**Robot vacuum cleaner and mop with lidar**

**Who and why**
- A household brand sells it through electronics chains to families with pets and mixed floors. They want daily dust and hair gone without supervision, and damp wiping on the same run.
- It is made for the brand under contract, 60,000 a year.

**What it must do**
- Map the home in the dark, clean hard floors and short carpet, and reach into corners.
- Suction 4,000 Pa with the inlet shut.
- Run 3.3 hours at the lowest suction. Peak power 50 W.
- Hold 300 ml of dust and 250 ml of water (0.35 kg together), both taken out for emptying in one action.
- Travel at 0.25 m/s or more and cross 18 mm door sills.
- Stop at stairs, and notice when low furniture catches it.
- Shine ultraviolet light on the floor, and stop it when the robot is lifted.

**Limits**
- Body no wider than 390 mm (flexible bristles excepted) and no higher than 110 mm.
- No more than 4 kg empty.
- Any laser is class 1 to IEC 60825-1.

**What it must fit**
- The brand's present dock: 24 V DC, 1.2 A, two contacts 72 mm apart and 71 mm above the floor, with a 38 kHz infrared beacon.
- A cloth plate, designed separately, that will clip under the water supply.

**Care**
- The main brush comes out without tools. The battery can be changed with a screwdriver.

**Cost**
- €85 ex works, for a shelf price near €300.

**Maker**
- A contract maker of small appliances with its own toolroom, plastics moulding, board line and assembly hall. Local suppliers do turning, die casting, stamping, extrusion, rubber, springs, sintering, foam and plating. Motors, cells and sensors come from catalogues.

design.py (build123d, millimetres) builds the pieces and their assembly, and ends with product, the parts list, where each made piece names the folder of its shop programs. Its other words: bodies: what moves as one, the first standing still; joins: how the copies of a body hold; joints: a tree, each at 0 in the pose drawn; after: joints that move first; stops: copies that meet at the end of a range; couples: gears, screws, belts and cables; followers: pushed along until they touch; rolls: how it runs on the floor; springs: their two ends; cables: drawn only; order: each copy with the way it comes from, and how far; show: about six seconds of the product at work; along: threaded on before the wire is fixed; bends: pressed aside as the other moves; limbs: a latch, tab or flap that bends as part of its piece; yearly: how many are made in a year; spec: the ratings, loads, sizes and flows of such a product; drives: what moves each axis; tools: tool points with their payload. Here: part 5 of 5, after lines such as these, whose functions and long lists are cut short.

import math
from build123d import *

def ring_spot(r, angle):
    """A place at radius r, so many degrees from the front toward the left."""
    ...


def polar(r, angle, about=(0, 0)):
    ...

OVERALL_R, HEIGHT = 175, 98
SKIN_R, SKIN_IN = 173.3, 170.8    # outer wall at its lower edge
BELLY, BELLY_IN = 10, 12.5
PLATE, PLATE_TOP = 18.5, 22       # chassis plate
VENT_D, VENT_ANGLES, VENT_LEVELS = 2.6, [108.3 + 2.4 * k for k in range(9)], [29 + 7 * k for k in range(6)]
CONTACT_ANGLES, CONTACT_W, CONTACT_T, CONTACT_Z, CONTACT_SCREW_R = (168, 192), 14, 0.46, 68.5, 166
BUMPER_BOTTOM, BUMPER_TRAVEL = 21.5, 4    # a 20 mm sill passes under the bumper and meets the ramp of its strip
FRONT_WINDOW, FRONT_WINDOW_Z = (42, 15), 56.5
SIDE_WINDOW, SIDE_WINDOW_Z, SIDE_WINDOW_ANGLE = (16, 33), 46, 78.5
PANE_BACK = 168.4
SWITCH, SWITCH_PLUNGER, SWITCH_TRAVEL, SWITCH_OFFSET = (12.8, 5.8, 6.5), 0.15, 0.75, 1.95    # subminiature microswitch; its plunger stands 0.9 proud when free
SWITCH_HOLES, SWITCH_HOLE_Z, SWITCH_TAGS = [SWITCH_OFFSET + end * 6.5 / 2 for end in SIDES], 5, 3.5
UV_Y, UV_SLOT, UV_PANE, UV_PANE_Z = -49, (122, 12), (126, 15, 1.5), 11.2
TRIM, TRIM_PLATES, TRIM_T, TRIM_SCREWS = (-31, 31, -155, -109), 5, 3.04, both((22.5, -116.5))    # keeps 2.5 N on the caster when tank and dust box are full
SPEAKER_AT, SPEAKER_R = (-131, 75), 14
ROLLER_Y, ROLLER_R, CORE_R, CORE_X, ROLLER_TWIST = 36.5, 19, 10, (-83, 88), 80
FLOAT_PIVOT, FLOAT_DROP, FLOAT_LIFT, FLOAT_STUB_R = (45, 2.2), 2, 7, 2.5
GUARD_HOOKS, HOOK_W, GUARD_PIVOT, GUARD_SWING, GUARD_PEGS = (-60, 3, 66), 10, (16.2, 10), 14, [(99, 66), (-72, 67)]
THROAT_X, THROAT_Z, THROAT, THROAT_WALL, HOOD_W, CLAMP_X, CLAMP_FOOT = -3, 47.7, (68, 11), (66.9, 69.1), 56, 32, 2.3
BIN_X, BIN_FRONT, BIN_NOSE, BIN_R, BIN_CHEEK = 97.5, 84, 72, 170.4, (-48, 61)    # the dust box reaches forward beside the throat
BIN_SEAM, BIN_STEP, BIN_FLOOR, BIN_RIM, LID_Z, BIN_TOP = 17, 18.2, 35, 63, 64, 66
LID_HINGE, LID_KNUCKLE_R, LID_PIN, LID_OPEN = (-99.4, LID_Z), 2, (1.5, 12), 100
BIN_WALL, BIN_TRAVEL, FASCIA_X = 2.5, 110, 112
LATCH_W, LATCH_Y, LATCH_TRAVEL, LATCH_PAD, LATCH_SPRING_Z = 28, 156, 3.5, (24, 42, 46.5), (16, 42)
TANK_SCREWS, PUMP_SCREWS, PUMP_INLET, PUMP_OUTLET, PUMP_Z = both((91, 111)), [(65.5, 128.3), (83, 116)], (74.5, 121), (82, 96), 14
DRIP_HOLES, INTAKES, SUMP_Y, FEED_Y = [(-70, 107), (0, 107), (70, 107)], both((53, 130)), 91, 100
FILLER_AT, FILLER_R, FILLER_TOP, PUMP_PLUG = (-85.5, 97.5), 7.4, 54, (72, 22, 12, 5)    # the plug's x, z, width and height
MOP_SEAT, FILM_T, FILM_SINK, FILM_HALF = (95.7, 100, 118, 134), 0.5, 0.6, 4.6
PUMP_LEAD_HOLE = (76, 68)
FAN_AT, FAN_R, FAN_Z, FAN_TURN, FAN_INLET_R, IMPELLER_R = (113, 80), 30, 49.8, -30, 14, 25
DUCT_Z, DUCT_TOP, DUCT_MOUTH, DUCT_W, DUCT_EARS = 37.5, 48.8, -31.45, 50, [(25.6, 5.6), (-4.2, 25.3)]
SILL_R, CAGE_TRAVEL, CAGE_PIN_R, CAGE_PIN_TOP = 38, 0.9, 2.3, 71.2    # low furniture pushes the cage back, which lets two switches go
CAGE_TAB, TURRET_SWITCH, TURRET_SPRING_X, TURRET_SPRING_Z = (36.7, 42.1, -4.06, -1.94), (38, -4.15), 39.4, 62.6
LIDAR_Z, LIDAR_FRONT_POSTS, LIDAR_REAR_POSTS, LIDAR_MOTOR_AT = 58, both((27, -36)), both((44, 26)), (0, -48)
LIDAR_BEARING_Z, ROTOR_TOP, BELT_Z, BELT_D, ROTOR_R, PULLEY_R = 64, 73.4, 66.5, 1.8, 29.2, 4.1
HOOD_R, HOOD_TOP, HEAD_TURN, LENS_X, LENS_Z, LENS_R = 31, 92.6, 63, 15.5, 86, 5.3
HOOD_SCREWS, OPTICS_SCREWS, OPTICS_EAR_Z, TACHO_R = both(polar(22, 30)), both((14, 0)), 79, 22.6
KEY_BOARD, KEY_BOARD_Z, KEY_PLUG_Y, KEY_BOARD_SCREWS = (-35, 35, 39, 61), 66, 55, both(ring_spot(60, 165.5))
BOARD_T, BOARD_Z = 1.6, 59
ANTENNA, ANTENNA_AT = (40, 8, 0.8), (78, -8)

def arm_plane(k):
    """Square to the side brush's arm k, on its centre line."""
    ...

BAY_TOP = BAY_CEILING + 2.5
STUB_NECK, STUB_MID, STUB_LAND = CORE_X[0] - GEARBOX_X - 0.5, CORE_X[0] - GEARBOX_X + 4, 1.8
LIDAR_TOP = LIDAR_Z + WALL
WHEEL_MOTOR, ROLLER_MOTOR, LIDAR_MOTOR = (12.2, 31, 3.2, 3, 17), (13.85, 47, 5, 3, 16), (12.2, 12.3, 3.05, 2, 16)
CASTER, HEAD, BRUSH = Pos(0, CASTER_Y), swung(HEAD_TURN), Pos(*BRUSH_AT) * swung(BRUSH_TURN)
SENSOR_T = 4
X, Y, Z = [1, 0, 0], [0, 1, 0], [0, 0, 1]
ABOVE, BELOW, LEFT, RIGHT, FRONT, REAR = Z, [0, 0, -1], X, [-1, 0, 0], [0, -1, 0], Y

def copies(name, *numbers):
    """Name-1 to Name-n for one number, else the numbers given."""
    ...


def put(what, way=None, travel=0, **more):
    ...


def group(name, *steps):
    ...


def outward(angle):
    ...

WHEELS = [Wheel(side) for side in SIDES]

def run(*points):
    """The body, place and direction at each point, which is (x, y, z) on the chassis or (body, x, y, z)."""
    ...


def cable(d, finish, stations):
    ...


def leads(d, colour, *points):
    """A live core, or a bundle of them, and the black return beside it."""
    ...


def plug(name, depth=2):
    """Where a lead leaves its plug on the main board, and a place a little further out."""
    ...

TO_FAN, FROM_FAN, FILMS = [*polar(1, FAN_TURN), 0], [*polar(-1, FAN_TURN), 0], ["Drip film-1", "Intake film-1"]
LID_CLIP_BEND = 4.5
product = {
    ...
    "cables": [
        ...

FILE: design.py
        *leads(1.2, "white", *plug("lidar"), (-32, -54, 59), (-37, -40, 54), (-26, -18, 53.5), (-7, -2, 53.5), (0, 0, LIDAR_TOP)),
        *leads(1, "red", *plug("lidar"), (-23, -56, 55), (-18, -52, 45), (-9, -49, 41), (-4, -48, LIDAR_Z - LIDAR_MOTOR[1])),
        *leads(1, "white", *plug("lidar"), (-33, -54, 59), (-39, -40, 54), (-24, 5, 53.5), (-6, 21, 53.5), (0, TACHO_R, LIDAR_Z)),
        *leads(1, "white", ("lidar head", 0, 0, ROTOR_TOP), ("lidar head", -0.5, 0.3, 79), ("lidar head", *ring_spot(4, HEAD_TURN), 84)),
        *leads(1, "green", *plug("lidar"), (-33, -53, 62), (-41, -37, 63), (-45, -22, 63), (-45, TURRET_SWITCH[1] - SWITCH[2] - SWITCH_TAGS, 62.9)),    # the turret's two switches, in series
        *leads(1, "green", *plug("lidar"), (-14, -63, 66), (10, -64, 68), (30, -52, 66), (41, -37, 63), (45, -22, 63), (45, TURRET_SWITCH[1] - SWITCH[2] - SWITCH_TAGS, 62.9)),
        *leads(1.2, "blue", *plug("keys"), (-48, -45, 65), (-54, -5, 67), (-53, 36, 68), (-45, 52, 69), (KEY_BOARD[0] + 2, KEY_PLUG_Y, KEY_BOARD_Z + 3)),
        *leads(1, "red", *plug("speaker"), (-62, -45, 65), (-70, 0, 66), (-72, 24, 66), (-72, 32, 66), (-82, 46, 63), (-108, 54, 56), (-124, 67, 40), (*SPEAKER_AT, PLATE_TOP + 4.6)),
        *leads(1, "violet", *plug("ultraviolet"), (24, -56, 55), (20, -48, 42), (6, -33, 30), (0, -33, 20), (0, -37, 15), (0, UV_Y + 4, 14.5)),
        *leads(1.8, "yellow", *plug("fan"), (48, -42, 65), (70, -10, 66), (78, 12, 67), (78, 24, 67.5), (88, 44, 69), (104, 58, 70.5), (FAN_AT[0], FAN_AT[1] - 11.5, 71.2)),
        *(cable(1.6, colour, run(*plug("charge"), (56, -40, 66), (55, 20, 68), (48, 72, 69.5), (x, 120, 69.5), (*ring_spot(158, a), 68.3), (*ring_spot(CONTACT_SCREW_R - 3, a), CONTACT_Z - 0.3)))
          for colour, x, a in (("red plastic", 38, CONTACT_ANGLES[0]), ("black plastic", -12, CONTACT_ANGLES[1]))),
        *leads(1, "blue", *plug("pump"), (65, -40, 60), (63, 10, 55), (72, 54, 55), (76, 65, 46), (*PUMP_LEAD_HOLE, 33), (74, 73, 26), (PUMP_PLUG[0], BIN_FRONT - 2.95, PUMP_PLUG[1])),
        *leads(1, "blue", ("bin", PUMP_PLUG[0], BIN_FRONT + 2.65, 21), ("bin", 72, 92, 24), ("bin", 71.5, 98, 27)),
        cable(3, "clear", run(("bin", 79.5, 111, 29), ("bin", 81.5, 101, 28), ("bin", *PUMP_OUTLET, 19))),    # the silicone hose
        cable(1.1, "grey plastic", run((-10.6, -121.4, BOARD_Z + 4.8), (0, -112, 69), (30, -80, 70), (52, -50, 61), (58, -25, 54), (ANTENNA_AT[0] - ANTENNA[0] / 2 + 2, ANTENNA_AT[1], BAY_TOP + 1.4))),    # the antenna's coaxial lead
        # The bumper has one plug, behind a loop that is long enough to take the bumper off
        *leads(1.2, "blue", *plug("bumper"), (7, -151, 65), (24, -150, 66), (38, -144, 65), (41, -146, 60), (30, -151, 58), (12, -155, 58), ("bumper", 0, SENSOR_T - PANE_BACK, FRONT_WINDOW_Z)),
    ],
    "order": [
        put("Chassis-1"),
        *(step for n in range(1, 5) for step in (group(f"cliff {n}", put(f"Cliff window-{n}"), put(f"Cliff sensor-{n}", ABOVE, 14)), put(f"@cliff {n}", BELOW, 16))),
        *(put(plate, ABOVE, 20) for plate in copies("Trim plate", TRIM_PLATES)), put(copies("Trim screw", 2), ABOVE, 25),
        put("Felt seal-1", BELOW, 8), put(["Side gearmotor-1", "Side gearmotor output-1"], ABOVE, 25), put(copies("Gearmotor screw", 3), ABOVE, 35),
        *WHEELS[0].order, *WHEELS[1].order,
        put(copies("Lever washer", 2), ABOVE, 8), put(copies("Lever screw", 2), ABOVE, 12),
        put("Speaker-1", ABOVE, 25), put("Pump contact pins-1", REAR, 8),
        group("duct", put("Fan duct-1"), put("Fan gasket-1", ABOVE, 5), put("Duct gasket-1", FROM_FAN, 5)),
        put("@duct", ABOVE, 40), put(copies("Duct screw", 2), ABOVE, 25), put(["Blower-1", "Blower impeller-1"], ABOVE, 28), put(copies("Fan screw", 3), ABOVE, 32), put("Exhaust foam-1", LEFT, 40),
        put("Main board-1", ABOVE, 10), put(copies("Board screw", 5), ABOVE, 12), put("Antenna-1", ABOVE, 25),
        put("UV board-1", BELOW, 10), put(copies("UV board screw", 2), BELOW, 12), put("Battery connector-1", BELOW, 20),
        group("lidar head", put("Lidar rotor-1"), put("Link receiver-1", ABOVE, 22), put("Lidar ranging module-1", ABOVE, 22), put(copies("Optics screw", 2), ABOVE, 20)),
        group("lidar", put("Lidar base-1"), put(["Lidar motor-1", "Lidar motor shaft-1"], BELOW, 14), put(copies("Lidar motor screw", 2), ABOVE, 14), put("Lidar pulley-1", ABOVE, 8),
              put("Lidar speed sensor-1", ABOVE, 15), put("Link transmitter-1", ABOVE, 14), put(["Lidar bearing inner ring-1", "Lidar bearing outer ring-1"], ABOVE, 12),
              *(put([f"Turret switch-{n}", f"Turret switch plunger-{n}"], ABOVE, 14) for n in (1, 2)), put(copies("Turret switch screw", 2), ABOVE, 16),
              put("@lidar head", ABOVE, 14), put("Lidar belt-1", in_place="wound"), put("Lidar hood-1", ABOVE, 28), put(copies("Hood screw", 2), ABOVE, 10)),
        put("@lidar", ABOVE, 25), put(copies("Lidar screw", 4), ABOVE, 15),
        put(copies("Bump spring", 3, 4), ABOVE, 10), put("Turret cage-1", ABOVE, 40), put(copies("Cage washer", 4), ABOVE, 35), put(copies("Cage screw", 4), ABOVE, 35), put("Turret cap-1", ABOVE, 5),
        group("roller drive", put("Roller gearbox-1"), put("Roller bush-1", RIGHT, 10), put(["Roller motor-1", "Roller motor shaft-1"], LEFT, 12), put(copies("Motor screw", 5, 6), RIGHT, 14),
              put("Motor pinion-3", RIGHT, 10), put(copies("Gear pin", 3, 4), RIGHT, 15), put("First gear-3", RIGHT, 12), put("Roller gear-1", RIGHT, 16), put("Idler gear-1", RIGHT, 8),
              put("Roller gearbox cover-1", RIGHT, 12), put(copies("Gearbox screw", 3), RIGHT, 16)),
        group("roller module", put("Brush housing-1"), put("@roller drive", RIGHT, 45), put(copies("Gearbox mounting screw", 2), RIGHT, 28)),
        put("@roller module", BELOW, 50), put("Throat bellows-1", REAR, 125), put("Throat clamp-1", REAR, 125), put(copies("Clamp screw", 2), REAR, 125),
        group("tank base", put("Tank base-1"), put("Pump inlet ring-1", ABOVE, 8), put("Water pump-1", ABOVE, 12), put(copies("Pump screw", 2), BELOW, 12), put(FILMS, BELOW, 5), put("Pump contact pads-1", ABOVE, 8)),
        group("filter", put("Pleated filter-1"), put("Filter gasket-1", TO_FAN, 5), put("Foam filter-1", FROM_FAN, 14), put("Mesh screen-1", FROM_FAN, 10)),
        group("lid", put("Bin lid-1"), put("Lid gasket-1", BELOW, 25)),
        group("bin", put("Bin body-1"), put("@tank base", BELOW, 22), put(copies("Tank screw", 2), BELOW, 16), put("Inlet flap-1", ABOVE, 28), put("Inlet gasket-1", FRONT, 5),
              put("@filter", ABOVE, 30), put("@lid", ABOVE, 25), put("Lid pin-1", FRONT, 14), put("Lid pin-2", REAR, 14), put("Bin latch-1", REAR, 16), put("Bin fascia-1", REAR, 12),
              put("Latch spring-1", BELOW, 45), put("Latch cover-1", BELOW, 28), put(copies("Latch cover screw", 2), BELOW, 12), put("Fill plug-1", ABOVE, 20)),
        put("@bin", REAR, BIN_TRAVEL),
        group("key board", put("Key board-1"), *(put([f"Key switch-{n}", f"Key switch stem-{n}"], ABOVE, 8) for n in (1, 2, 3))),
        group("shell", put("Upper shell-1"), put("@key board", BELOW, 60), put(copies("Key board screw", 2), BELOW, 60), put(copies("Charging contact", 2), BELOW, 60),
              put(copies("Contact screw", 2), BELOW, 60), put(copies("Rear receiver", 2), BELOW, 60)),
        put("@shell", ABOVE, 85), put(copies("Shell screw", 6), BELOW, 60),
        group("bumper", put("Bumper-1"), put("Front window-1", REAR, 10), put("Dock receiver-1", REAR, 10),
              *(put(part, outward(180 + side * SIDE_WINDOW_ANGLE), 10) for side, parts in ((1, ("Side window-1", "Dock receiver-2")), (-1, ("Side window-2", "Wall sensor-1"))) for part in parts)),
        put("@bumper", FRONT, 190), put("Bumper strip-1", BELOW, 20), put(copies("Strip screw", 8), BELOW, 12),
        group("battery", put("Battery-1"), put(copies("Battery pad", 2), ABOVE, 5), put("Battery pad-3", RIGHT, 5)), put("@battery", BELOW, 45),
        group("bottom cover", put("Bottom cover-1"), put("UV window-1", ABOVE, 10)), put("@bottom cover", BELOW, 25), put(copies("Cover screw", 8), BELOW, 20),

        group("roller", put("Roller core-1"), put("Roller drive end-1", RIGHT, 10), put("Roller idle end-1", LEFT, 10), put("Roller pin-1", LEFT, 12),
              *(put(f"Bristle strip-{k + 1}", [0, *polar(1, 90 * k - 20)], 25) for k in range(4)),
              *(put(f"Roller blade-{k + 1}", [0, *polar(1, 90 * k + 25)], 25) for k in range(4)),
              put(["Roller bearing inner ring-1", "Roller bearing outer ring-1"], LEFT, 6), put("Idle cap-1", LEFT, 6)),
        put("@roller", turn={"at": [CORE_X[0] - STUB_MID, ROLLER_Y, ROLLER_R], "axis": Y, "angle": 10}, path=[[7.5, 0, -1.1], [0, 0, -45]]),
        group("guard", put(copies("Guard wire", 2)), put("Roller guard-1", BELOW, 20), put("Scraper-1", BELOW, 10)),    # the guard is moulded round its wires
        put("@guard", turn={"at": [0, *GUARD_PIVOT], "axis": RIGHT, "angle": GUARD_SWING}, path=[[0, 1.35, -0.3], [0, 0, -25]]),
        group("caster", put("Caster swivel-1"), put("Caster stem-1", BELOW, 45), put("Caster roller-1", BELOW, 25), put("Caster pin-1", LEFT, 45)), put("@caster", BELOW, 50),
        group("side brush", put("Side brush hub-1"), put("Side brush-1", BELOW, 14),
              *(put(f"Side bristles-{k + 1}", (BRUSH * arm_plane(k).location).z_axis.direction, 12) for k in range(3))),    # moulded in
        put("@side brush", BELOW, 12), put("Brush screw-1", BELOW, 14),
        put(copies("Key", 3), ABOVE, 8), put("Centre panel-1", ABOVE, 28), put("Top plate-1", ABOVE, 28),
    ],
    "show": [
        {"move": {"lidar head": 360, "fan": 1080, "side brush": 360, "roller": 720}, "seconds": 1},
        {"move": {"roll": 450, "lidar head": 1440, "fan": 4320, "side brush": 1440, "roller": 2880}, "seconds": 2.2, "steady": True},
        {"move": {"bumper": BUMPER_TRAVEL, "turret": CAGE_TRAVEL, "roller float": FLOAT_LIFT, "lidar head": 1620, "fan": 4860, "side brush": 1620, "roller": 3240}, "seconds": 0.4, "steady": True},
        {"move": {"roll": 300, "bumper": 0, "turret": 0, "roller float": 0, "caster": 180, "lidar head": 2160, "fan": 6480, "side brush": 2160, "roller": 4320}, "seconds": 1.2},
        {"move": {"bin latch": LATCH_TRAVEL}, "seconds": 0.3},
        {"move": {"bin": BIN_TRAVEL}, "seconds": 0.8},
        {"move": {"lid clip": LID_CLIP_BEND}, "seconds": 0.2},
        {"move": {"bin lid": LID_OPEN}, "seconds": 0.6},
        {"move": {"bin lid": 0}, "seconds": 0.5},
        {"move": {"lid clip": 0}, "seconds": 0.2},
        {"move": {"bin": 0}, "seconds": 0.6},
        {"move": {"bin latch": 0}, "seconds": 0.2},
    ],
    "spec": {"size": [2 * OVERALL_R, 2 * OVERALL_R, HEIGHT], "grams": 3500, "volts": 14.4, "watts": 50, "run_hours": 3.3,    # 50 W is the peak; 200 minutes at the lowest suction, 22 W
             "flows": [{"of": "air", "bar": 0.04, "in": [THROAT_X, 48, 42], "out": [THROAT_X, 110, THROAT_Z], "open": {"inlet flap": 60}, "shut": {"inlet flap": 0}, "bore": 8},
                       {"of": "air", "bar": 0.04, "in": [*polar(DUCT_MOUTH + 4, FAN_TURN, FAN_AT), DUCT_Z + 5], "out": [*ring_spot(SKIN_R - 1.5, VENT_ANGLES[4]), VENT_LEVELS[2]], "bore": 2},
                       {"of": "water", "bar": 0.003, "in": [0, 128, 25], "out": [*PUMP_INLET, BELLY_IN], "bore": 0.8},
                       {"of": "water", "bar": 0.1, "in": [*PUMP_OUTLET, BIN_SEAM], "out": [*DRIP_HOLES[1], BELLY + FILM_SINK + 0.4], "bore": 0.8}]},
}
